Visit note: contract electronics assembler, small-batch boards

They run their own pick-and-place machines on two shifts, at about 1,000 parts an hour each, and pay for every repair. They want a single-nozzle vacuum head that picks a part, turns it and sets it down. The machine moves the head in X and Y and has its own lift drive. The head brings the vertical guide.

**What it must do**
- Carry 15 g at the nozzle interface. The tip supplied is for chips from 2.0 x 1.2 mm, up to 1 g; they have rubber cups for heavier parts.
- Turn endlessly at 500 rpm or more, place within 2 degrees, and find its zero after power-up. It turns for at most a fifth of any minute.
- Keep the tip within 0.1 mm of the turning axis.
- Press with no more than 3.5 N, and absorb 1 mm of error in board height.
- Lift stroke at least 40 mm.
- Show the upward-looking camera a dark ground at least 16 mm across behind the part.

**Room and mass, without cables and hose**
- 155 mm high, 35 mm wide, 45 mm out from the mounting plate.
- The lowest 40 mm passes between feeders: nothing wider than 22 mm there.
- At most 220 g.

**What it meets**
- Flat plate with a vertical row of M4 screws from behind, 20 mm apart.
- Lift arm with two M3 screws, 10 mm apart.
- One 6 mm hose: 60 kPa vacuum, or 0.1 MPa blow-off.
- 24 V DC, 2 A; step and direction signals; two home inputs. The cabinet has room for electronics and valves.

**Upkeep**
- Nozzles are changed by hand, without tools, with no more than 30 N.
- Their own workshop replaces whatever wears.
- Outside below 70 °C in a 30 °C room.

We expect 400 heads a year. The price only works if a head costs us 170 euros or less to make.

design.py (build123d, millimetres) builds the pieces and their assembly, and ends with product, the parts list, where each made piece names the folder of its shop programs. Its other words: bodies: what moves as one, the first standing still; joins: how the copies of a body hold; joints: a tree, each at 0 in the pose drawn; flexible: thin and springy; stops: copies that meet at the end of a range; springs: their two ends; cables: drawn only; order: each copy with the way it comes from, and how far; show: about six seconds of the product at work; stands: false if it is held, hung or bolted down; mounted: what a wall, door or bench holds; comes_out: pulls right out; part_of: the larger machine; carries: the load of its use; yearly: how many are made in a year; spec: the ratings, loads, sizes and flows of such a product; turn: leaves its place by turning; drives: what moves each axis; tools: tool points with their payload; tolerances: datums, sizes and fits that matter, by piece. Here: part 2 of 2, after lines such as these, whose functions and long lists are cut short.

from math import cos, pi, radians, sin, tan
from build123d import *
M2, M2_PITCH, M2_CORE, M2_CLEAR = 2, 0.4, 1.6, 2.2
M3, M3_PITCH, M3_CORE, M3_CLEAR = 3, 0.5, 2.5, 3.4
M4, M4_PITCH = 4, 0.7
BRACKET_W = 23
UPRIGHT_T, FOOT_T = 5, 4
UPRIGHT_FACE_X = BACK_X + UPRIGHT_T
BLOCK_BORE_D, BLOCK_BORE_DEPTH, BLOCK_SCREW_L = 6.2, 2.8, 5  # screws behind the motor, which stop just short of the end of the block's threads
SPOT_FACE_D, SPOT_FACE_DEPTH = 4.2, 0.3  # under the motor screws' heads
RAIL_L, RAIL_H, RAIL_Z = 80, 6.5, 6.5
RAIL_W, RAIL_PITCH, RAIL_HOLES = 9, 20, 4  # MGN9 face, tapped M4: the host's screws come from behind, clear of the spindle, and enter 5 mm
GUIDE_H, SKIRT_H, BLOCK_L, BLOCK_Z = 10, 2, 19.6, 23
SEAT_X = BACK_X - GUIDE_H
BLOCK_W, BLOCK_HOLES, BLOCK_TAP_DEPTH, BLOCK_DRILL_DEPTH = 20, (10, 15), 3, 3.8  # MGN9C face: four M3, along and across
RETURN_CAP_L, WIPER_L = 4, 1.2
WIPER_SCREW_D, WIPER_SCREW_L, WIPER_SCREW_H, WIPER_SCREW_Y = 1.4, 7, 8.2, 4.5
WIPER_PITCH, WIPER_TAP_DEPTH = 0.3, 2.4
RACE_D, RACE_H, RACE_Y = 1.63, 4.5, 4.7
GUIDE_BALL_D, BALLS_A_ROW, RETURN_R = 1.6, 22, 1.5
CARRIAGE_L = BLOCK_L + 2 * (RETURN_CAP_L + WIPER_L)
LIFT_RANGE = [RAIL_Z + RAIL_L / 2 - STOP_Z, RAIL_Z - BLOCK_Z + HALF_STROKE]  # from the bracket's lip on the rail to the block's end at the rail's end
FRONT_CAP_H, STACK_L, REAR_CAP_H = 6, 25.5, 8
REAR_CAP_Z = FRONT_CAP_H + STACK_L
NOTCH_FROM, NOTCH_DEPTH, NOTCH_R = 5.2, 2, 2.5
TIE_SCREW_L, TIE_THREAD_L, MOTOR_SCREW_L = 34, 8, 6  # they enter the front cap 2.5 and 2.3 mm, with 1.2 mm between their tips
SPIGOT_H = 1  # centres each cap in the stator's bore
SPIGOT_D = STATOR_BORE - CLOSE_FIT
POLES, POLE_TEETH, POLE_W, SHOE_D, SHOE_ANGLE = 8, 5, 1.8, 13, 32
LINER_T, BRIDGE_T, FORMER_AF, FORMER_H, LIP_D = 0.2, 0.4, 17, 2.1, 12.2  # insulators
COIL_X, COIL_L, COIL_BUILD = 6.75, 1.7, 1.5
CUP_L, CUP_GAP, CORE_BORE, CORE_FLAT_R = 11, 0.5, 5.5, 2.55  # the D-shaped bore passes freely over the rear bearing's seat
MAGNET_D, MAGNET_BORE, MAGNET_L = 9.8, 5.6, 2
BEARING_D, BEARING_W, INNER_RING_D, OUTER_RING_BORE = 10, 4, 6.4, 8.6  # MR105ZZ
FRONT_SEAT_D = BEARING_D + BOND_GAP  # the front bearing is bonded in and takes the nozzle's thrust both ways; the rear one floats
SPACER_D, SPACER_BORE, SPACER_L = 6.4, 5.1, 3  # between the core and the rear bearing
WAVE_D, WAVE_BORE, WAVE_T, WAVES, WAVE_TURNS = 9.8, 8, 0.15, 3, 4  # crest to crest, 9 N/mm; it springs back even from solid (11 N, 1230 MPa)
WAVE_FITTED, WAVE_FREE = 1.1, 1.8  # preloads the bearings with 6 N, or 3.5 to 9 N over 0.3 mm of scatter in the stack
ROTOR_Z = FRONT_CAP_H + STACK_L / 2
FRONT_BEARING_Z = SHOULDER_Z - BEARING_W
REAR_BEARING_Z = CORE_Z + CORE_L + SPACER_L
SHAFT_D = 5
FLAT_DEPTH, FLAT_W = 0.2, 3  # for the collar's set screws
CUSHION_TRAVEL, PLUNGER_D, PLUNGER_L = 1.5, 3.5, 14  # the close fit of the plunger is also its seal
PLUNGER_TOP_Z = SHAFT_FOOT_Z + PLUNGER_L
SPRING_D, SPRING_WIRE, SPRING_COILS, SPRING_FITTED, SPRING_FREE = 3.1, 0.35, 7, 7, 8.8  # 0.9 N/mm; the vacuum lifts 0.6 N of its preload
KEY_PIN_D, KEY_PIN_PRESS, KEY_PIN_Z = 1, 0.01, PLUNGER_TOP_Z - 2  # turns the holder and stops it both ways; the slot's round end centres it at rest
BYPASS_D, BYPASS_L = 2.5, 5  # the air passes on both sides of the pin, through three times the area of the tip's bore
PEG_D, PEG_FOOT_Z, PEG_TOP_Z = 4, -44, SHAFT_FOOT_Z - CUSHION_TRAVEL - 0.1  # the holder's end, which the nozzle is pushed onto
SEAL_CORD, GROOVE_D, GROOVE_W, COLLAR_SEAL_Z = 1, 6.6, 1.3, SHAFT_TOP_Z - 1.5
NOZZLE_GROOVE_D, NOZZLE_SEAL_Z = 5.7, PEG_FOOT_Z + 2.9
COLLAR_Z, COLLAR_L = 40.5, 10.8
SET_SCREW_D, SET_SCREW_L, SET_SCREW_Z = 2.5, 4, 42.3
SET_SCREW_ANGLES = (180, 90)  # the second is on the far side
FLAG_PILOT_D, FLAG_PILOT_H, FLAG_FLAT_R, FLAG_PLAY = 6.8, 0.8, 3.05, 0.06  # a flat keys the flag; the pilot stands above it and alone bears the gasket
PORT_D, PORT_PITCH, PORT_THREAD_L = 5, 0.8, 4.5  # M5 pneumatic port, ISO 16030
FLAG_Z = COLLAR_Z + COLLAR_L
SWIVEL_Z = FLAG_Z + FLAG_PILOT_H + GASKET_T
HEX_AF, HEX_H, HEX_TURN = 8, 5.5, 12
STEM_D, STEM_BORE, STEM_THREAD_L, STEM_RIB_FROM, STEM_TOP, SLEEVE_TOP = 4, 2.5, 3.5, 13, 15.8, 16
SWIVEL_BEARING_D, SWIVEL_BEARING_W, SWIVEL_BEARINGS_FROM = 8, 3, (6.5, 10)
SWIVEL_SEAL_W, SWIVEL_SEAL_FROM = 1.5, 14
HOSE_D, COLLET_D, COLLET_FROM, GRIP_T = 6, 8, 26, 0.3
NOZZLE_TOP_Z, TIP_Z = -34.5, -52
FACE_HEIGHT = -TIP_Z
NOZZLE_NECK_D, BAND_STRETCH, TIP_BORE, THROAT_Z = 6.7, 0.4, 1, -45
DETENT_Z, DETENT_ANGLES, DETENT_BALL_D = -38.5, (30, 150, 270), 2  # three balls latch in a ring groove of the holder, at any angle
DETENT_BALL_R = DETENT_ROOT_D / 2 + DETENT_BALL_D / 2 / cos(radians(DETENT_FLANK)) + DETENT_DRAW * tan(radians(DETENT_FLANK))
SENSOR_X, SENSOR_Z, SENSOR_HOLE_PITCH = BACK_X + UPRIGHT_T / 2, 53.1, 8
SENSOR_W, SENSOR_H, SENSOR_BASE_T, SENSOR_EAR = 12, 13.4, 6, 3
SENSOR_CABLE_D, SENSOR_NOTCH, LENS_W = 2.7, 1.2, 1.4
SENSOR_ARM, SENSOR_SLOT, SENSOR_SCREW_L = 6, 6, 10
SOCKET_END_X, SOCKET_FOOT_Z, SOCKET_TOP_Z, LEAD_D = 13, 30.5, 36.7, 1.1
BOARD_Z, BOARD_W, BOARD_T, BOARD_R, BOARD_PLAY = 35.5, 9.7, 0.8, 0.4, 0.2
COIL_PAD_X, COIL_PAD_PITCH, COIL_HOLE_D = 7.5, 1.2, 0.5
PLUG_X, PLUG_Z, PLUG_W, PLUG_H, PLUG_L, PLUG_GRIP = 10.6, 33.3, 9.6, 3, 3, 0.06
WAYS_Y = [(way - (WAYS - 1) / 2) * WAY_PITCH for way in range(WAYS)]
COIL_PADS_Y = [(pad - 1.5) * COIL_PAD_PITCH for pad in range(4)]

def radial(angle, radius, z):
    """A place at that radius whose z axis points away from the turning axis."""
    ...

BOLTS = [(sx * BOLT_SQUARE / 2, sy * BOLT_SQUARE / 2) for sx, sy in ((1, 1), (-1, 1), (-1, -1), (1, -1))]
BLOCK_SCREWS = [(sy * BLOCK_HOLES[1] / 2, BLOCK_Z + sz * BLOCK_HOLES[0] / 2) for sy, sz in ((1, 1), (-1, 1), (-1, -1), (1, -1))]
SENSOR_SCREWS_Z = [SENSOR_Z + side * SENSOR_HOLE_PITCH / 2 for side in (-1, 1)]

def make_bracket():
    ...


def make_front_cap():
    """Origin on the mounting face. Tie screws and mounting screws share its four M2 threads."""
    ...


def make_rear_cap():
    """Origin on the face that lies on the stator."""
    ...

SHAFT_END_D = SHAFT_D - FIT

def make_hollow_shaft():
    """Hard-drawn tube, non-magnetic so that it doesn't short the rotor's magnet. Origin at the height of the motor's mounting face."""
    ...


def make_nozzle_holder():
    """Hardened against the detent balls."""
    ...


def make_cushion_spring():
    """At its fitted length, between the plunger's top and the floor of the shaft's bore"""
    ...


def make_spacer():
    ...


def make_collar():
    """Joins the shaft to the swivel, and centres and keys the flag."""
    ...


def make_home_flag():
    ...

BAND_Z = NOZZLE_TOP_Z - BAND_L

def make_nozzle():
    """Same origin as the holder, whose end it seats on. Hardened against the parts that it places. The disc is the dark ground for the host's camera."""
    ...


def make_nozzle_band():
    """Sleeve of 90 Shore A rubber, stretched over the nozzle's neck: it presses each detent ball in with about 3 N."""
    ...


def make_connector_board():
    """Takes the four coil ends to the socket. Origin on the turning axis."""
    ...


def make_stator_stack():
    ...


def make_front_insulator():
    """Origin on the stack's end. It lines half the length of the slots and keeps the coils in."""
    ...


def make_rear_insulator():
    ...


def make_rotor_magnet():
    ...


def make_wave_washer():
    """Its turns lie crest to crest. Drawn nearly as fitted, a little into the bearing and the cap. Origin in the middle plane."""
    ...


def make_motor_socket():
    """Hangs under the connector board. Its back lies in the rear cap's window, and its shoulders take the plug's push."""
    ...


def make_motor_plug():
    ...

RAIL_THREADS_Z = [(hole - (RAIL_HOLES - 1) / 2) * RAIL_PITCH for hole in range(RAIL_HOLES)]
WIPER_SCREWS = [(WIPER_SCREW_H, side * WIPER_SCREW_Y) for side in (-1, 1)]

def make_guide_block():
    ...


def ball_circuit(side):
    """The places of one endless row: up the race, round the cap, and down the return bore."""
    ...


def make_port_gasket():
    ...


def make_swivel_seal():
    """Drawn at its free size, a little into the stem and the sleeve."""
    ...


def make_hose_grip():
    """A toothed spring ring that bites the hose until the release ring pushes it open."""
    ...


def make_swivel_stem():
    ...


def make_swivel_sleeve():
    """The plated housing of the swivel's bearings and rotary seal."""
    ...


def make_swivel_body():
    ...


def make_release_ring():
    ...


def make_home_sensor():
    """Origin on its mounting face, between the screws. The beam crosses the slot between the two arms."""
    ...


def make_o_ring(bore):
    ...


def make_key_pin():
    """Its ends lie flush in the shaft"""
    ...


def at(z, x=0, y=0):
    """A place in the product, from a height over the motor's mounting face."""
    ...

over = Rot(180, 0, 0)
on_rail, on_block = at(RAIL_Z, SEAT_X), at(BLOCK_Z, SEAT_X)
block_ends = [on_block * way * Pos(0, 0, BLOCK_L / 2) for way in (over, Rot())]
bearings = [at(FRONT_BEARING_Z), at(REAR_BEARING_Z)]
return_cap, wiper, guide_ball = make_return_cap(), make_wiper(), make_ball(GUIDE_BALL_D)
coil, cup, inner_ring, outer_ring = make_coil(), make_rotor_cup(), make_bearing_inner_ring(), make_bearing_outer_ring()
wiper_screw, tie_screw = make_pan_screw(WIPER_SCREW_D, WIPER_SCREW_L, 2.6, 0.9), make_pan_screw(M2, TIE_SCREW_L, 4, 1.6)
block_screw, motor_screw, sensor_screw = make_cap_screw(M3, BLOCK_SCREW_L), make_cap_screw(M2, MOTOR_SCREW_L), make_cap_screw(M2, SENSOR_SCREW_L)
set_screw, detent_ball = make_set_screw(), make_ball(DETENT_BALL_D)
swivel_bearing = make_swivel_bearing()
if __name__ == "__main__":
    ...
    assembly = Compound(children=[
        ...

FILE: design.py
        on_block * make_guide_block(),  # Guide block-1
        *[end * return_cap for end in block_ends],  # Return cap
        *[end * Pos(0, 0, RETURN_CAP_L) * wiper for end in block_ends],  # Wiper
        *[end * Pos(x, y, RETURN_CAP_L + WIPER_L) * wiper_screw for end in block_ends for x, y in WIPER_SCREWS],  # Wiper screw
        *[on_block * place * guide_ball for side in (-1, 1) for place in ball_circuit(side)],  # Guide ball
        at(0) * make_bracket(),  # Bracket-1
        *[at(z, UPRIGHT_FACE_X - BLOCK_BORE_DEPTH, y) * Rot(0, 90, 0) * block_screw for y, z in BLOCK_SCREWS],  # Block screw
        at(0) * make_front_cap(),  # Front cap-1
        at(FRONT_CAP_H) * make_stator_stack(),  # Stator stack-1
        at(FRONT_CAP_H) * over * make_front_insulator(),  # Front insulator-1
        at(REAR_CAP_Z) * make_rear_insulator(),  # Rear insulator-1
        *[at(ROTOR_Z) * Rot(0, 0, pole * 360 / POLES) * coil for pole in range(POLES)],  # Coil
        at(BOARD_Z) * make_connector_board(),  # Connector board-1
        at(0) * make_motor_socket(),  # Motor socket-1
        at(0) * make_motor_plug(),  # Motor plug-1
        at(REAR_CAP_Z) * make_rear_cap(),  # Rear cap-1
        *[at(REAR_CAP_Z + REAR_CAP_H - NOTCH_DEPTH, x, y) * tie_screw for x, y in BOLTS],  # Tie screw
        *[at(SPOT_FACE_DEPTH - FOOT_T, x, y) * over * motor_screw for x, y in BOLTS],  # Motor screw
        *[place * outer_ring for place in bearings],  # Bearing outer ring
        *[place * inner_ring for place in bearings],  # Bearing inner ring
        at(REAR_BEARING_Z + BEARING_W + WAVE_FITTED / 2) * make_wave_washer(),  # Wave washer-1
        at(0) * make_hollow_shaft(),  # Hollow shaft-1
        at(ROTOR_Z - CUP_GAP / 2) * over * cup,  # Rotor cup-1
        at(ROTOR_Z + CUP_GAP / 2) * cup,  # Rotor cup-2
        at(ROTOR_Z - MAGNET_L / 2) * make_rotor_magnet(),  # Rotor magnet-1
        at(REAR_BEARING_Z - SPACER_L) * make_spacer(),  # Spacer-1
        at(COLLAR_SEAL_Z) * make_o_ring(SHAFT_D),  # Shaft seal-1
        at(COLLAR_Z) * make_collar(),  # Collar-1
        *[at(0) * radial(angle, SHAFT_D / 2 - FLAT_DEPTH + SET_SCREW_L, SET_SCREW_Z) * set_screw for angle in SET_SCREW_ANGLES],  # Set screw
        at(FLAG_Z) * make_home_flag(),  # Home flag-1
        at(FLAG_Z + FLAG_PILOT_H) * make_port_gasket(),  # Port gasket-1
        at(SWIVEL_Z) * Rot(0, 0, HEX_TURN) * make_swivel_stem(),  # Swivel stem-1
        at(SWIVEL_Z) * make_swivel_sleeve(),  # Swivel sleeve-1
        *[at(SWIVEL_Z + z) * swivel_bearing for z in SWIVEL_BEARINGS_FROM],  # Swivel bearing
        at(SWIVEL_Z + SWIVEL_SEAL_FROM) * make_swivel_seal(),  # Swivel seal-1
        at(SWIVEL_Z) * make_swivel_body(),  # Swivel body-1
        at(SWIVEL_Z + COLLET_FROM) * make_hose_grip(),  # Hose grip-1
        at(SWIVEL_Z) * make_release_ring(),  # Release ring-1
        at(SENSOR_Z, SENSOR_X, -BRACKET_W / 2) * make_home_sensor(),  # Home sensor-1
        *[at(z, SENSOR_X, -BRACKET_W / 2 - SENSOR_BASE_T) * Rot(90, 0, 0) * sensor_screw for z in SENSOR_SCREWS_Z],  # Sensor screw
        at(PLUNGER_TOP_Z) * make_cushion_spring(),  # Cushion spring-1
        at(0) * make_nozzle_holder(),  # Nozzle holder-1
        at(0) * radial(0, -SHAFT_D / 2, KEY_PIN_Z) * make_key_pin(),  # Key pin-1
        at(0) * make_nozzle(),  # Nozzle-1
        at(NOZZLE_SEAL_Z) * make_o_ring(PEG_D),  # Nozzle seal-1
        *[at(0) * radial(angle, DETENT_BALL_R, DETENT_Z) * detent_ball for angle in DETENT_ANGLES],  # Detent ball
        at(BAND_Z) * make_nozzle_band(),  # Nozzle band-1
    ])


# ---------------------------------------------------------------- cables

def cable(d, finish, path, body="slide"):
    """A cable through places (x, y, z); at each it runs along the arc through its two neighbours."""
    points = [Vector(x, y, FACE_HEIGHT + z) for x, y, z in path]
    legs = [(b - a) / (b - a).length ** 2 for a, b in zip(points, points[1:])]
    ways = [way.normalized() for way in (legs[0], *[a + b for a, b in zip(legs, legs[1:])], legs[-1])]
    return {"d": d, "finish": finish, "through": [[body, [round(v, 2) for v in point], [round(v, 3) for v in way]] for point, way in zip(points, ways)]}


def bight(centre, r, start, end):
    """Places on an upright arc between two angles; centre is x, y, z and the angle by which its plane is turned from the front."""
    x, y, z, yaw = centre
    steps = round(abs(end - start) / 45)
    angles = [radians(start + (end - start) * n / steps) for n in range(steps + 1)]
    return [(x + r * cos(a) * cos(radians(yaw)), y + r * cos(a) * sin(radians(yaw)), z + r * sin(a)) for a in angles]


def wraps(centre, rx, ry, pitch, start, end):
    """Places on a level coil between two angles: a tie round a bundle, or a wire round the stator."""
    x, y, z = centre
    steps = max(round(abs(end - start) / 45), 1)
    angles = [start + (end - start) * n / steps for n in range(steps + 1)]
    return [(x + rx * cos(radians(a)), y + ry * sin(radians(a)), z + pitch * (a - start) / 360) for a in angles]


# The sensor's cable hangs in a tied hank beside the rail. Each turn: its y at the waist, the x of its two strands there, its lower and its upper bight.
HANK_X, HANK_Y, HANK_Z, HANK_BEND = -39.5, 0, 3.5, 8.4
HANK_TURNS = [(-5.5, (-1.4, 1.4), (-39, -4, -21, 55), (-38.5, -1, 37, 50)),
              (-2.8, (-3, 0), (-38.5, -2, -25.5, 30), (-40.5, 1, 40.5, 25)),
              (0, (-1.4, 3), (-40.5, -1, -31, 0), (-38.5, 3, 44.5, 0)),
              (2.8, (-3, 1.4), (-38, 4, -27, 15), (-41.5, 6, 44, 0)),
              (5.5, (-1.4, 1.4), (-41.5, 7, -26, 35), (-38, 9, 40, 35))]
SHEATH_END, CORE_D = (-31, 1, 23), 0.9
SENSOR_CORES = ["white plastic", "black plastic", "#3f7fd0 plastic", "#9a6a4a plastic"]


def sensor_cable():
    outlet_y = -(BRACKET_W + SENSOR_BASE_T) / 2
    path = [(SENSOR_X - SENSOR_EAR + SENSOR_NOTCH, outlet_y, SENSOR_Z), (-21, outlet_y, SENSOR_Z), (-29, -13.5, 52), (-35.5, -12, 46), (-38.5, -10.5, 34), (-39.5, -8.5, 18)]
    for y, (down, up), lower, upper in HANK_TURNS:
        path += [(HANK_X + down, y, HANK_Z), *bight(lower, HANK_BEND, 165, 375), (HANK_X + up, y, HANK_Z), *bight(upper, HANK_BEND, -15, 195)]
    return path + [(HANK_X + 2, 6, HANK_Z), *bight((-39, 10, -22, 20), HANK_BEND, 165, 375), (HANK_X + 3.5, 4, HANK_Z), (-33, 2, 15), SHEATH_END]


def sensor_core(shift):
    """The stripped cores come back through the tie and lie along the hank's lower bight."""
    return [SHEATH_END, *bight((-30.5 + shift / 3, -4, 27, 90), 4.5, 0, 180), (-34.5 + shift, -9, 14), (HANK_X + shift, -8, HANK_Z - 0.5),
            (-44.5 + shift, -11, -9), (-46.5 + shift, -12.5, -21), (-45.5 + shift * 0.7, -9, -31), (-42, -5, -37 + shift / 2)]


HANK_TIE = [(-35.5, -9, -1.5), (-38, -10, 0.5), *wraps((HANK_X, HANK_Y, 1.5), 6, 9.5, -1.8, -100, -800), (-43, -10, 7), (-47, -8, 12), (-48.5, -5, 19), (-47, 0, 25)]

# Motor leads by colour: the plug's way, its first, lower and upper bight, and the x and z of its end.
MOTOR_LEADS = {"#2f4fa8 plastic": (1, (18.5, -2, 41, 35), (20, 9, -10, 0), (13, 14, 49, 20), (21.5, 54)),
               "#1f8068 plastic": (2, (18, -0.5, 40.5, 40), (18.5, 12, -11.5, 65), (9.5, 14, 53, 0), (19.5, 56.5)),
               "#e0405a plastic": (3, (19, 0, 40.5, 35), (19.5, 7, -8.5, 25), (11, 12, 53.5, 0), (25.5, 63)),
               "black plastic": (4, (18.5, 2.5, 43, 50), (13, 16, -12, 65), (12, 17, 52, 0), (21, 56))}
LEAD_TIE_X, LEAD_TIE_Y, LEAD_TIE_Z, LEAD_BEND = 15, 4, 22, 3.7


def motor_lead(way, first, lower, upper, end):
    """Out of the plug, then four times through the tie."""
    y, mouth, lane = WAYS_Y[way], PLUG_X + PLUG_L, (way - 2.5) * LEAD_D
    tie = [(LEAD_TIE_X + dx, LEAD_TIE_Y + dy - lane, LEAD_TIE_Z) for dx, dy in ((1.1, -0.5), (-1.1, -0.5), (-0.5, 1), (0.5, 1))]
    return [(mouth - PLUG_L / 2, y, PLUG_Z), (mouth + 0.5, y, PLUG_Z), (mouth + 4, y, PLUG_Z + 1.5), *bight(first, LEAD_BEND, -10, 170),
            tie[0], *bight(lower, LEAD_BEND, 10, -190), (LEAD_TIE_X - 0.5, lower[1] - 3, 2), tie[1],
            *bight(upper, LEAD_BEND + 0.5, 10, 190), (12, 13, 34), tie[2],
            *bight((17 + lane, 13, -2, 60), LEAD_BEND, 170, 370), tie[3], (19, 9 + lane, 38), (end[0], 9 + lane, end[1])]


def tinned_end(lead):
    end, way = Vector(lead[-1]), (Vector(lead[-1]) - Vector(lead[-2])).normalized()
    return [tuple(end - way), tuple(end + 5 * way)]


LEAD_TIE = wraps((LEAD_TIE_X, LEAD_TIE_Y, LEAD_TIE_Z - 3), 2.9, 4, 1.6, 90, 1530)

# Windings: the coils of each phase are linked at the front, and its two ends rise to the board at the rear.
COIL_END_H = BRIDGE_T + COIL_BUILD + 0.15
PHASE_LINKS = [wraps((0, 0, FRONT_CAP_H - COIL_END_H), r, r, 0, start, start + 270) for r, start in ((7.2, 0), (7.9, 135))]
WINDING_ENDS = [[*wraps((0, 0, REAR_CAP_Z + COIL_END_H), r, r, 0, start, stop), (COIL_PAD_X, y, BOARD_Z - 0.5), (COIL_PAD_X, y, BOARD_Z + BOARD_T)]
                for (r, start, stop), y in zip(((7.6, -90, -20), (7.6, 8, 0), (7.1, 45, 10), (7.7, 135, 20)), COIL_PADS_Y)]


def transit_tie(z, *tail):
    """A twist tie round the rail keeps the block on it in transit; it is cut off when the rail is screwed down."""
    back, front, flank = SEAT_X - 1.2, SEAT_X + RAIL_H + 1.1, RAIL_W / 2 + 1.2
    loop = [(back, 0, z + 1), (back, flank - 2, z + 1), (back + 2, flank, z + 1), (front - 2, flank, z + 0.5), (front, flank - 2, z + 0.5),
            (front, 2 - flank, z + 0.5), (front - 2, -flank, z + 0.5), (back + 2, -flank, z), (back - 0.5, 0.5 - flank, z)]
    return loop + list(tail)


TRANSIT_TIES = [transit_tie(-25, (-29.5, -3, -28), (-29.5, -2, -32)), transit_tie(38.9, (-29.5, -6, 41), (-33, -7, 45), (-36.5, -7, 49.5))]


# ---------------------------------------------------------------- product

def copies(name, count):
    return [f"{name}-{n + 1}" for n in range(count)]


def thread(d, pitch, start, end, male=False):
    return {"male": male, "d": d, "pitch": pitch, "from": list(start), "to": list(end)}


def cap_tolerances(spigot_z, seat_z, seat_d, seat_band):
    """A cap's spigot runs true to its bearing seat."""
    return {"features": [{"at": [0, 0, seat_z], "d": seat_d, "size": seat_band},
                         {"at": [0, 0, spigot_z], "d": SPIGOT_D, "size": "js7", "position": 0.02}]}


GUIDE = f"miniature ball slide MGN9C, block {CARRIAGE_L:g} mm, rail {RAIL_L} mm tapped M4 for mounting from behind"
STEPPER = "frameless hybrid stepper motor, size 20 (wound stator and rotor core with N42SH magnet), 1.8 deg, 7.5 V, 0.6 A, 12.5 ohm, 0.04 N m"
BEARING = "ball bearing MR105ZZ 5x10x4, class P6"
SWIVEL = "rotary push-in fitting KXH06-M5, 6 mm hose, 1200 rpm, to -100 kPa"

GUIDE_MOVING = ["Guide block-1", *copies("Return cap", 2), *copies("Wiper", 2), *copies("Wiper screw", 4), *copies("Guide ball", 2 * BALLS_A_ROW)]
WOUND_STATOR = ["Stator stack-1", "Front insulator-1", "Rear insulator-1", *copies("Coil", POLES)]
ROTOR_CORE = [*copies("Rotor cup", 2), "Rotor magnet-1"]
SWIVEL_STILL = ["Swivel sleeve-1", *copies("Swivel bearing", 2), "Swivel seal-1", "Swivel body-1", "Hose grip-1", "Release ring-1"]
FROM_ABOVE, FROM_BELOW = [0, 0, 1], [0, 0, -1]

product = {
    "name": "Pick-and-place nozzle head",
    "yearly": 400,
    "pieces": {
        "Bracket": {"folder": "bracket", "material": "aluminium 6061-T6", "finish": "#303234 anodised aluminium"},
        "Front cap": {"folder": "front_cap", "material": "aluminium 6061-T6", "finish": "#2a2b2d anodised aluminium"},
        "Rear cap": {"folder": "rear_cap", "material": "aluminium 6061-T6", "finish": "#1a1a1c anodised aluminium"},
        "Hollow shaft": {"folder": "hollow_shaft", "material": "stainless steel 303", "finish": "polished stainless steel"},
        "Spacer": {"folder": "spacer", "material": "brass C360", "finish": "brass"},
        "Collar": {"folder": "collar", "material": "brass C360", "finish": "brass"},
        "Home flag": {"folder": "home_flag", "material": "stainless spring steel 301", "finish": "stainless steel"},
        "Nozzle holder": {"folder": "nozzle_holder", "material": "bearing steel 100Cr6", "finish": "steel"},
        "Cushion spring": {"folder": "cushion_spring", "material": "stainless steel 304", "finish": "stainless steel"},
        "Nozzle": {"folder": "nozzle", "material": "steel C45", "finish": "blackened steel"},
        "Nozzle band": {"folder": "nozzle_band", "material": "rubber NBR", "finish": "black rubber"},
        "Connector board": {"folder": "connector_board", "material": "FR4", "finish": "green plastic"},
        "Rail": {"bought": GUIDE, "material": "stainless steel 420", "finish": "polished steel",
                 "threads": [thread(M4, M4_PITCH, (0, 0, z), (RAIL_H, 0, z)) for z in RAIL_THREADS_Z]},
        "Guide block": {"bought": GUIDE, "material": "stainless steel 420", "finish": "polished steel",
                        "threads": [*[thread(M3, M3_PITCH, (GUIDE_H, y, z - BLOCK_Z), (GUIDE_H - BLOCK_TAP_DEPTH, y, z - BLOCK_Z)) for y, z in BLOCK_SCREWS],
                                    *[thread(WIPER_SCREW_D, WIPER_PITCH, (x, y, end * BLOCK_L / 2), (x, y, end * (BLOCK_L / 2 - WIPER_TAP_DEPTH)))
                                      for x, y in WIPER_SCREWS for end in (-1, 1)]]},
        "Return cap": {"bought": GUIDE, "material": "acetal (POM)", "finish": "#2f9e74 plastic"},
        "Wiper": {"bought": GUIDE, "material": "rubber NBR", "finish": "#d23a50 plastic"},
        "Wiper screw": {"bought": GUIDE, "material": "stainless steel 304", "finish": "stainless steel",
                        "threads": [thread(WIPER_SCREW_D, WIPER_PITCH, (0, 0, 0), (0, 0, -WIPER_SCREW_L), male=True)]},
        "Guide ball": {"bought": GUIDE, "material": "bearing steel 100Cr6", "finish": "chrome"},
        "Stator stack": {"bought": STEPPER, "material": "electrical steel M270-35A", "finish": "#262425 paint"},
        "Front insulator": {"bought": STEPPER, "material": "PA6", "finish": "white plastic"},
        "Rear insulator": {"bought": STEPPER, "material": "PA6", "finish": "white plastic"},
        "Coil": {"bought": STEPPER, "material": "copper", "finish": "copper", "grams": 0.9},
        "Rotor cup": {"bought": STEPPER, "material": "electrical steel M270-35A", "finish": "steel"},
        "Rotor magnet": {"bought": STEPPER, "material": "neodymium", "finish": "nickel", "grams": 0.8},
        "Bearing outer ring": {"bought": BEARING, "material": "bearing steel 100Cr6", "finish": "steel", "grams": 0.9},
        "Bearing inner ring": {"bought": BEARING, "material": "bearing steel 100Cr6", "finish": "steel", "grams": 0.35},
        "Wave washer": {"bought": f"crest-to-crest wave washer {WAVE_D} x {WAVE_BORE} x {WAVE_T}, {WAVE_TURNS} turns of {WAVES} waves, free height {WAVE_FREE}",
                        "material": "spring steel", "finish": "blackened steel", "flexible": True},
        "Motor socket": {"bought": "wire-to-board socket, 6 ways, 1.5 mm pitch, side entry, 1 A", "material": "PA6", "finish": "#e4e8d8 plastic"},
        "Motor plug": {"bought": "crimp plug, 6 ways, 1.5 mm pitch, keyed, 1 A", "material": "PA6", "finish": "#e4e8d8 plastic"},
        "Swivel stem": {"bought": SWIVEL, "material": "stainless steel 304", "finish": "nickel",
                        "threads": [thread(PORT_D, PORT_PITCH, (0, 0, 0), (0, 0, -STEM_THREAD_L), male=True)]},
        "Swivel sleeve": {"bought": SWIVEL, "material": "brass C360", "finish": "nickel"},
        "Swivel bearing": {"bought": SWIVEL, "material": "bearing steel 100Cr6", "finish": "steel", "grams": 0.6},
        "Swivel seal": {"bought": SWIVEL, "material": "rubber NBR", "finish": "black rubber"},
        "Swivel body": {"bought": SWIVEL, "material": "PBT-GF30", "finish": "#e6e8ea plastic"},
        "Hose grip": {"bought": SWIVEL, "material": "stainless spring steel 301", "finish": "stainless steel"},
        "Release ring": {"bought": SWIVEL, "material": "acetal (POM)", "finish": "#5b9be8 plastic"},
        "Port gasket": {"bought": "sealing washer M5, 7.8 x 5 x 0.5", "material": "PA6", "finish": "black plastic"},
        "Home sensor": {"bought": "slotted photo sensor PM-L25, 5 to 24 V, 15 mA, two NPN outputs, 1 m cable", "material": "PBT-GF30", "finish": "#34373a plastic", "grams": 2},
        "Shaft seal": {"bought": f"ORING {SHAFT_D}x{SEAL_CORD}", "material": "rubber NBR"},
        "Nozzle seal": {"bought": f"ORING {PEG_D}x{SEAL_CORD}", "material": "rubber NBR"},
        "Key pin": {"bought": f"ISO2338 {KEY_PIN_D}x{SHAFT_D}", "finish": "stainless steel"},
        "Detent ball": {"bought": f"BALL {DETENT_BALL_D}"},
        "Block screw": {"bought": f"ISO4762 M3x{BLOCK_SCREW_L}", "finish": "blackened steel"},
        "Motor screw": {"bought": f"ISO4762 M2x{MOTOR_SCREW_L}", "finish": "blackened steel"},
        "Sensor screw": {"bought": f"ISO4762 M2x{SENSOR_SCREW_L}", "finish": "blackened steel"},
        "Tie screw": {"bought": f"motor tie screw M2 x {TIE_SCREW_L}, cross-recessed pan head", "material": "bolt steel 23MnB4", "finish": "nickel",
                      "threads": [thread(M2, M2_PITCH, (0, 0, TIE_THREAD_L - TIE_SCREW_L), (0, 0, -TIE_SCREW_L), male=True)]},
        "Set screw": {"bought": f"ISO4026 M{SET_SCREW_D}x{SET_SCREW_L}", "finish": "blackened steel"},
    },
    "bodies": {
        "rail": ["Rail-1"],
        "slide": [*GUIDE_MOVING, "Bracket-1", *copies("Block screw", 4), "Front cap-1", *WOUND_STATOR, "Connector board-1", "Motor socket-1", "Motor plug-1",
                  "Rear cap-1", *copies("Tie screw", 4), *copies("Motor screw", 4), *copies("Bearing outer ring", 2), "Wave washer-1",
                  "Home sensor-1", *copies("Sensor screw", 2),
                  *SWIVEL_STILL],  # these ride on the swivel's stem, and only the host's hose keeps them from turning
        "spindle": ["Hollow shaft-1", *ROTOR_CORE, "Spacer-1", *copies("Bearing inner ring", 2), "Shaft seal-1", "Collar-1",
                    *copies("Set screw", 2), "Home flag-1", "Port gasket-1", "Swivel stem-1", "Key pin-1", "Cushion spring-1"],
        "nozzle": ["Nozzle holder-1", "Nozzle-1", "Nozzle seal-1", *copies("Detent ball", 3), "Nozzle band-1"],
    },
    # Every screw that the shop fits takes medium threadlocker; the motor's M2 screws are tightened to 0.25 N m, under half of what strips the aluminium,
    # and the sensor's to 0.1 N m, which its plastic case bears.
    # The swivel's M5 thread takes a locking sealant and 0.5 N m. The holder's plunger, its groove and both O-rings take a film of silicone grease.
    "joins": [
        # The core's bond cures in a fixture that centres its teeth on the journals within 0.005 mm.
        *[[cup, "Hollow shaft-1", "glue"] for cup in copies("Rotor cup", 2)],  # keyed by the flat, and shut in between shoulder and spacer
        *[[inner, "Hollow shaft-1", "press"] for inner in copies("Bearing inner ring", 2)],
        ["Bearing outer ring-1", "Front cap-1", "glue"],
        ["Home flag-1", "Collar-1", "glue"],  # the bond takes up the play of its flat, so it keeps its angle when the swivel is changed
        ["Key pin-1", "Hollow shaft-1", "press"],
        ["Motor socket-1", "Connector board-1", "solder"],
        ["Motor plug-1", "Motor socket-1", "press"],  # held by the connector's own friction latch
        ["Nozzle band-1", "Nozzle-1", "press"],  # stretched on over the barb, and drawn with its free bore
        # The band springs the balls into the groove. With the O-ring they hold 7 to 14 N greased and 22 N dry, against 1.3 N of blow-off
        # (6.3 N at the full 0.5 MPa), and turn the round nozzle without lash by 6 N mm of friction, where 0.7 are needed. A hand pulls it off
        *[[ball, "Nozzle holder-1", "snap"] for ball in copies("Detent ball", 3)],
    ],
    "joints": [
        # The lift has no drive or brake. The bracket's lip stops it at the bottom, but the block can run off the rail's upper end.
        # The host's cam or belt moves it, stops it at the top and holds its 1.5 N of weight
        {"name": "lift", "type": "slide", "on": "rail", "moves": "slide", "at": [SEAT_X + RACE_H, 0, FACE_HEIGHT + BLOCK_Z], "axis": [0, 0, 1],
         "range": LIFT_RANGE, "comes_out": True},
        {"name": "turn", "type": "hinge", "on": "slide", "moves": "spindle", "at": [0, 0, FACE_HEIGHT + ROTOR_Z], "axis": [0, 0, 1]},
        {"name": "cushion", "type": "slide", "on": "spindle", "moves": "nozzle", "at": [0, 0, FACE_HEIGHT + KEY_PIN_Z], "axis": [0, 0, 1],
         "range": [0, CUSHION_TRAVEL]},
    ],
    "stops": [{"joint": "lift", "at": LIFT_RANGE[0], "between": ["Bracket-1", "Rail-1"]},
              *[{"joint": "cushion", "at": end, "between": ["Nozzle holder-1", "Key pin-1"]} for end in (0, CUSHION_TRAVEL)]],
    "springs": [{"copy": "Cushion spring-1", "from": ["nozzle", [0, 0, FACE_HEIGHT + PLUNGER_TOP_Z]],
                 "to": ["spindle", [0, 0, FACE_HEIGHT + PLUNGER_TOP_Z + SPRING_FITTED]]}],
    # 0.04 N m is the holding torque; at 600 rpm about 0.028 is left, of which the swivel's seal takes 0.012
    "drives": [{"joint": "turn", "by": ["Stator stack-1", "Rotor cup-1"], "rated": 0.04, "peak": 0.04, "speed": 3600, "brake": False}],
    # The holder is the head's tool interface and carries its 15 g. What a part hangs on is chosen for the part: at -60 kPa the bare tip
    # holds 0.047 N, for chips to 1.5 g; heavier parts take a 4 mm rubber cup (0.75 N) pushed over the tip, which the user supplies
    "tools": [{"on": "Nozzle holder-1", "at": [0, 0, FACE_HEIGHT + TIP_Z], "payload_kg": 0.015}],
    # Supply: 24 V DC, fused at 2 A in the host, whose stop button cuts it. The kit's driver (9 to 42 V), two 24 V solenoid valves, ejector,
    # throttle, tee and relief valve stand in the host's cabinet.
    # Duty: 0.6 A (9 W) only while the spindle turns, 25% of any minute at most; the driver halves the current as soon as it stands (2.3 W).
    # The mean of 4 W leaves the case at 56 C and the class B winding at 70 C in still air of 25 C, and cooler on a moving gantry.
    # Motor: driver outputs A+ A- B+ B- -> blue, green, red and black leads (AWG 26) -> plug -> board -> two phases of four coils, 0.6 A.
    # Home sensor: 24 V, 15 mA on brown and blue; black and white go to the host's home inputs.
    # Air: 0.5 MPa -> valve -> ejector (-60 kPa), or the host's regulator (0.1 MPa) -> valve -> throttle (blow-off), -> tee -> relief valve (0.2 MPa) on the 6 mm hose -> swivel.
    # The idle ejector vents the tee through its silencer.
    # Both cables hang in their hanks with free ends, as packed; in use they are tied to the upright and looped to the host.
    "cables": [
        *[cable(LEAD_D, colour, motor_lead(*places)) for colour, places in MOTOR_LEADS.items()],
        *[cable(0.5, "tin", tinned_end(motor_lead(*places))) for places in MOTOR_LEADS.values()],
        cable(SENSOR_CABLE_D, "black rubber", sensor_cable()),
        *[cable(CORE_D, colour, sensor_core(n * CORE_D)) for n, colour in enumerate(SENSOR_CORES)],
        *[cable(0.2, "copper", wire) for wire in PHASE_LINKS + WINDING_ENDS],
        # The rest are twist ties, not cables; those on the rail are cut off before the lift is run
        cable(2.2, "#d8405e plastic", HANK_TIE),
        cable(1.6, "black rubber", LEAD_TIE),
        *[cable(1.6, "black rubber", tie, "rail") for tie in TRANSIT_TIES],
    ],
    "order": [
        {"put": ["Rail-1", *GUIDE_MOVING]},
        {"put": ["Bracket-1"], "from": [1, 0, 0], "travel": 10},  # its shoulder is held against the block while the screws are tightened
        {"put": copies("Block screw", 4), "from": [1, 0, 0], "travel": 10},
        {"group": "rotor", "steps": [
            {"put": ["Hollow shaft-1"]},
            {"put": ROTOR_CORE, "from": FROM_ABOVE, "travel": 45},
            {"put": ["Spacer-1"], "from": FROM_ABOVE, "travel": 20},
            {"put": ["Bearing inner ring-1", "Bearing outer ring-1"], "from": FROM_BELOW, "travel": 50},
            {"put": ["Bearing inner ring-2", "Bearing outer ring-2"], "from": FROM_ABOVE, "travel": 20},
            {"put": ["Cushion spring-1"], "from": FROM_BELOW, "travel": 25},
            {"put": ["Nozzle holder-1"], "from": FROM_BELOW, "travel": 18},
            {"put": ["Key pin-1"], "from": [1, 0, 0], "travel": 8}]},
        {"group": "stator", "steps": [
            {"put": WOUND_STATOR},
            {"group": "connector", "steps": [{"put": ["Connector board-1"]}, {"put": ["Motor socket-1"], "from": FROM_BELOW, "travel": 5}]},
            {"put": ["@connector"], "from": FROM_ABOVE, "travel": 10}]},
        {"group": "motor", "steps": [
            {"put": ["Front cap-1"]},
            {"put": ["@stator"], "from": FROM_ABOVE, "travel": 10},
            {"put": ["@rotor"], "from": FROM_ABOVE, "travel": 85},
            {"put": ["Wave washer-1"], "from": FROM_ABOVE, "travel": 15},
            {"put": ["Rear cap-1"], "from": FROM_ABOVE, "travel": 20},
            {"put": copies("Tie screw", 4), "from": FROM_ABOVE, "travel": 40},
            {"group": "port", "steps": [
                {"put": ["Collar-1"]},
                {"put": ["Shaft seal-1"], "from": FROM_BELOW, "travel": 8},
                {"put": ["Home flag-1"], "from": FROM_ABOVE, "travel": 5},
                {"put": ["Port gasket-1"], "from": FROM_ABOVE, "travel": 5},
                {"put": ["Swivel stem-1", *SWIVEL_STILL], "from": FROM_ABOVE, "travel": 8}]},
            {"put": ["@port"], "from": FROM_ABOVE, "travel": 10},
            {"put": ["Set screw-1"], "from": [-1, 0, 0], "travel": 8},
            {"put": ["Set screw-2"], "from": [0, 1, 0], "travel": 8}]},
        {"put": ["@motor"], "from": FROM_ABOVE, "travel": 125},
        {"put": copies("Motor screw", 4), "from": FROM_BELOW, "travel": 10},
        {"put": ["Home sensor-1"], "from": [0, -1, 0], "travel": 15},
        {"put": copies("Sensor screw", 2), "from": [0, -1, 0], "travel": 15},
        {"group": "nozzle", "steps": [
            {"put": ["Nozzle-1"]},
            {"put": ["Nozzle seal-1"], "from": FROM_ABOVE, "travel": 10},
            *[{"put": [ball], "from": [cos(radians(angle)), sin(radians(angle)), 0], "travel": 4} for ball, angle in zip(copies("Detent ball", 3), DETENT_ANGLES)],
            {"put": ["Nozzle band-1"], "from": FROM_ABOVE, "travel": 8}]},
        {"put": ["@nozzle"], "from": FROM_BELOW, "travel": 12},
        {"put": ["Motor plug-1"], "from": [1, 0, 0], "travel": 6},
    ],

    "show": [
        {"move": {"turn": 220}, "seconds": 0.9},
        {"move": {"lift": -29}, "seconds": 0.7},
        {"move": {"lift": -30, "cushion": 1}, "seconds": 0.2},
        {"move": {"lift": -29, "cushion": 0}, "seconds": 0.2},
        {"move": {"lift": 0}, "seconds": 0.7},
        {"move": {"turn": 40}, "seconds": 0.7},
        {"move": {"lift": -29}, "seconds": 0.7},
        {"move": {"lift": -30, "cushion": 1}, "seconds": 0.2},
        {"move": {"lift": -29, "cushion": 0}, "seconds": 0.2},
        {"move": {"lift": 0}, "seconds": 0.7},
        {"move": {"turn": 360}, "seconds": 1},
    ],
    "carries": [{"on": ["Nozzle-1"], "newtons": 3, "way": [0, 0, 1]}],  # the force of placing
    # Spigots and bearing seats centre the rotor in its air gap; the key pin and its slot must meet without pushing the plunger aside.
    "tolerances": {
        "Front cap": cap_tolerances(FRONT_CAP_H + SPIGOT_H / 2, FRONT_BEARING_Z + BEARING_W / 2, FRONT_SEAT_D, "JS6"),
        "Rear cap": cap_tolerances(-SPIGOT_H / 2, REAR_BEARING_Z + BEARING_W / 2 - REAR_CAP_Z, BEARING_D, "H7"),
        "Hollow shaft": {"features": [{"at": [side * (PLUNGER_D + SHAFT_END_D) / 4, 0, KEY_PIN_Z], "d": KEY_PIN_D - KEY_PIN_PRESS, "size": "H7", "position": 0.05}
                                      for side in (-1, 1)]},
        "Nozzle holder": {"features": [{"at": [-(BYPASS_D + PLUNGER_D) / 4, 0, KEY_PIN_Z + KEY_PIN_D / 2], "size": [0, 0.02], "position": 0.04}]},
    },
    "stands": False,
    "mounted": ["Rail-1"],
    "part_of": "pick-and-place machine",
    "spec": {
        "grams": 187,
        "size": [None, None, 138],
        "volts": 24,
        # 1 bar is the most that blow-off gives; picking draws 0.6 bar of vacuum through the same passage
        "flows": [{"of": "air", "bar": 1, "in": [0, 0, FACE_HEIGHT + SWIVEL_Z + COLLET_FROM], "out": [0, 0, 0.5], "bore": TIP_BORE}],
        "loads": [{"on": "Nozzle holder-1", "newtons": 30, "way": way} for way in (FROM_ABOVE, FROM_BELOW)],  # a hand pushes a nozzle on, or pulls it off
        "mates": [["Collar-1", "M5"], ["Rail-1", "M4"]],
    },
}
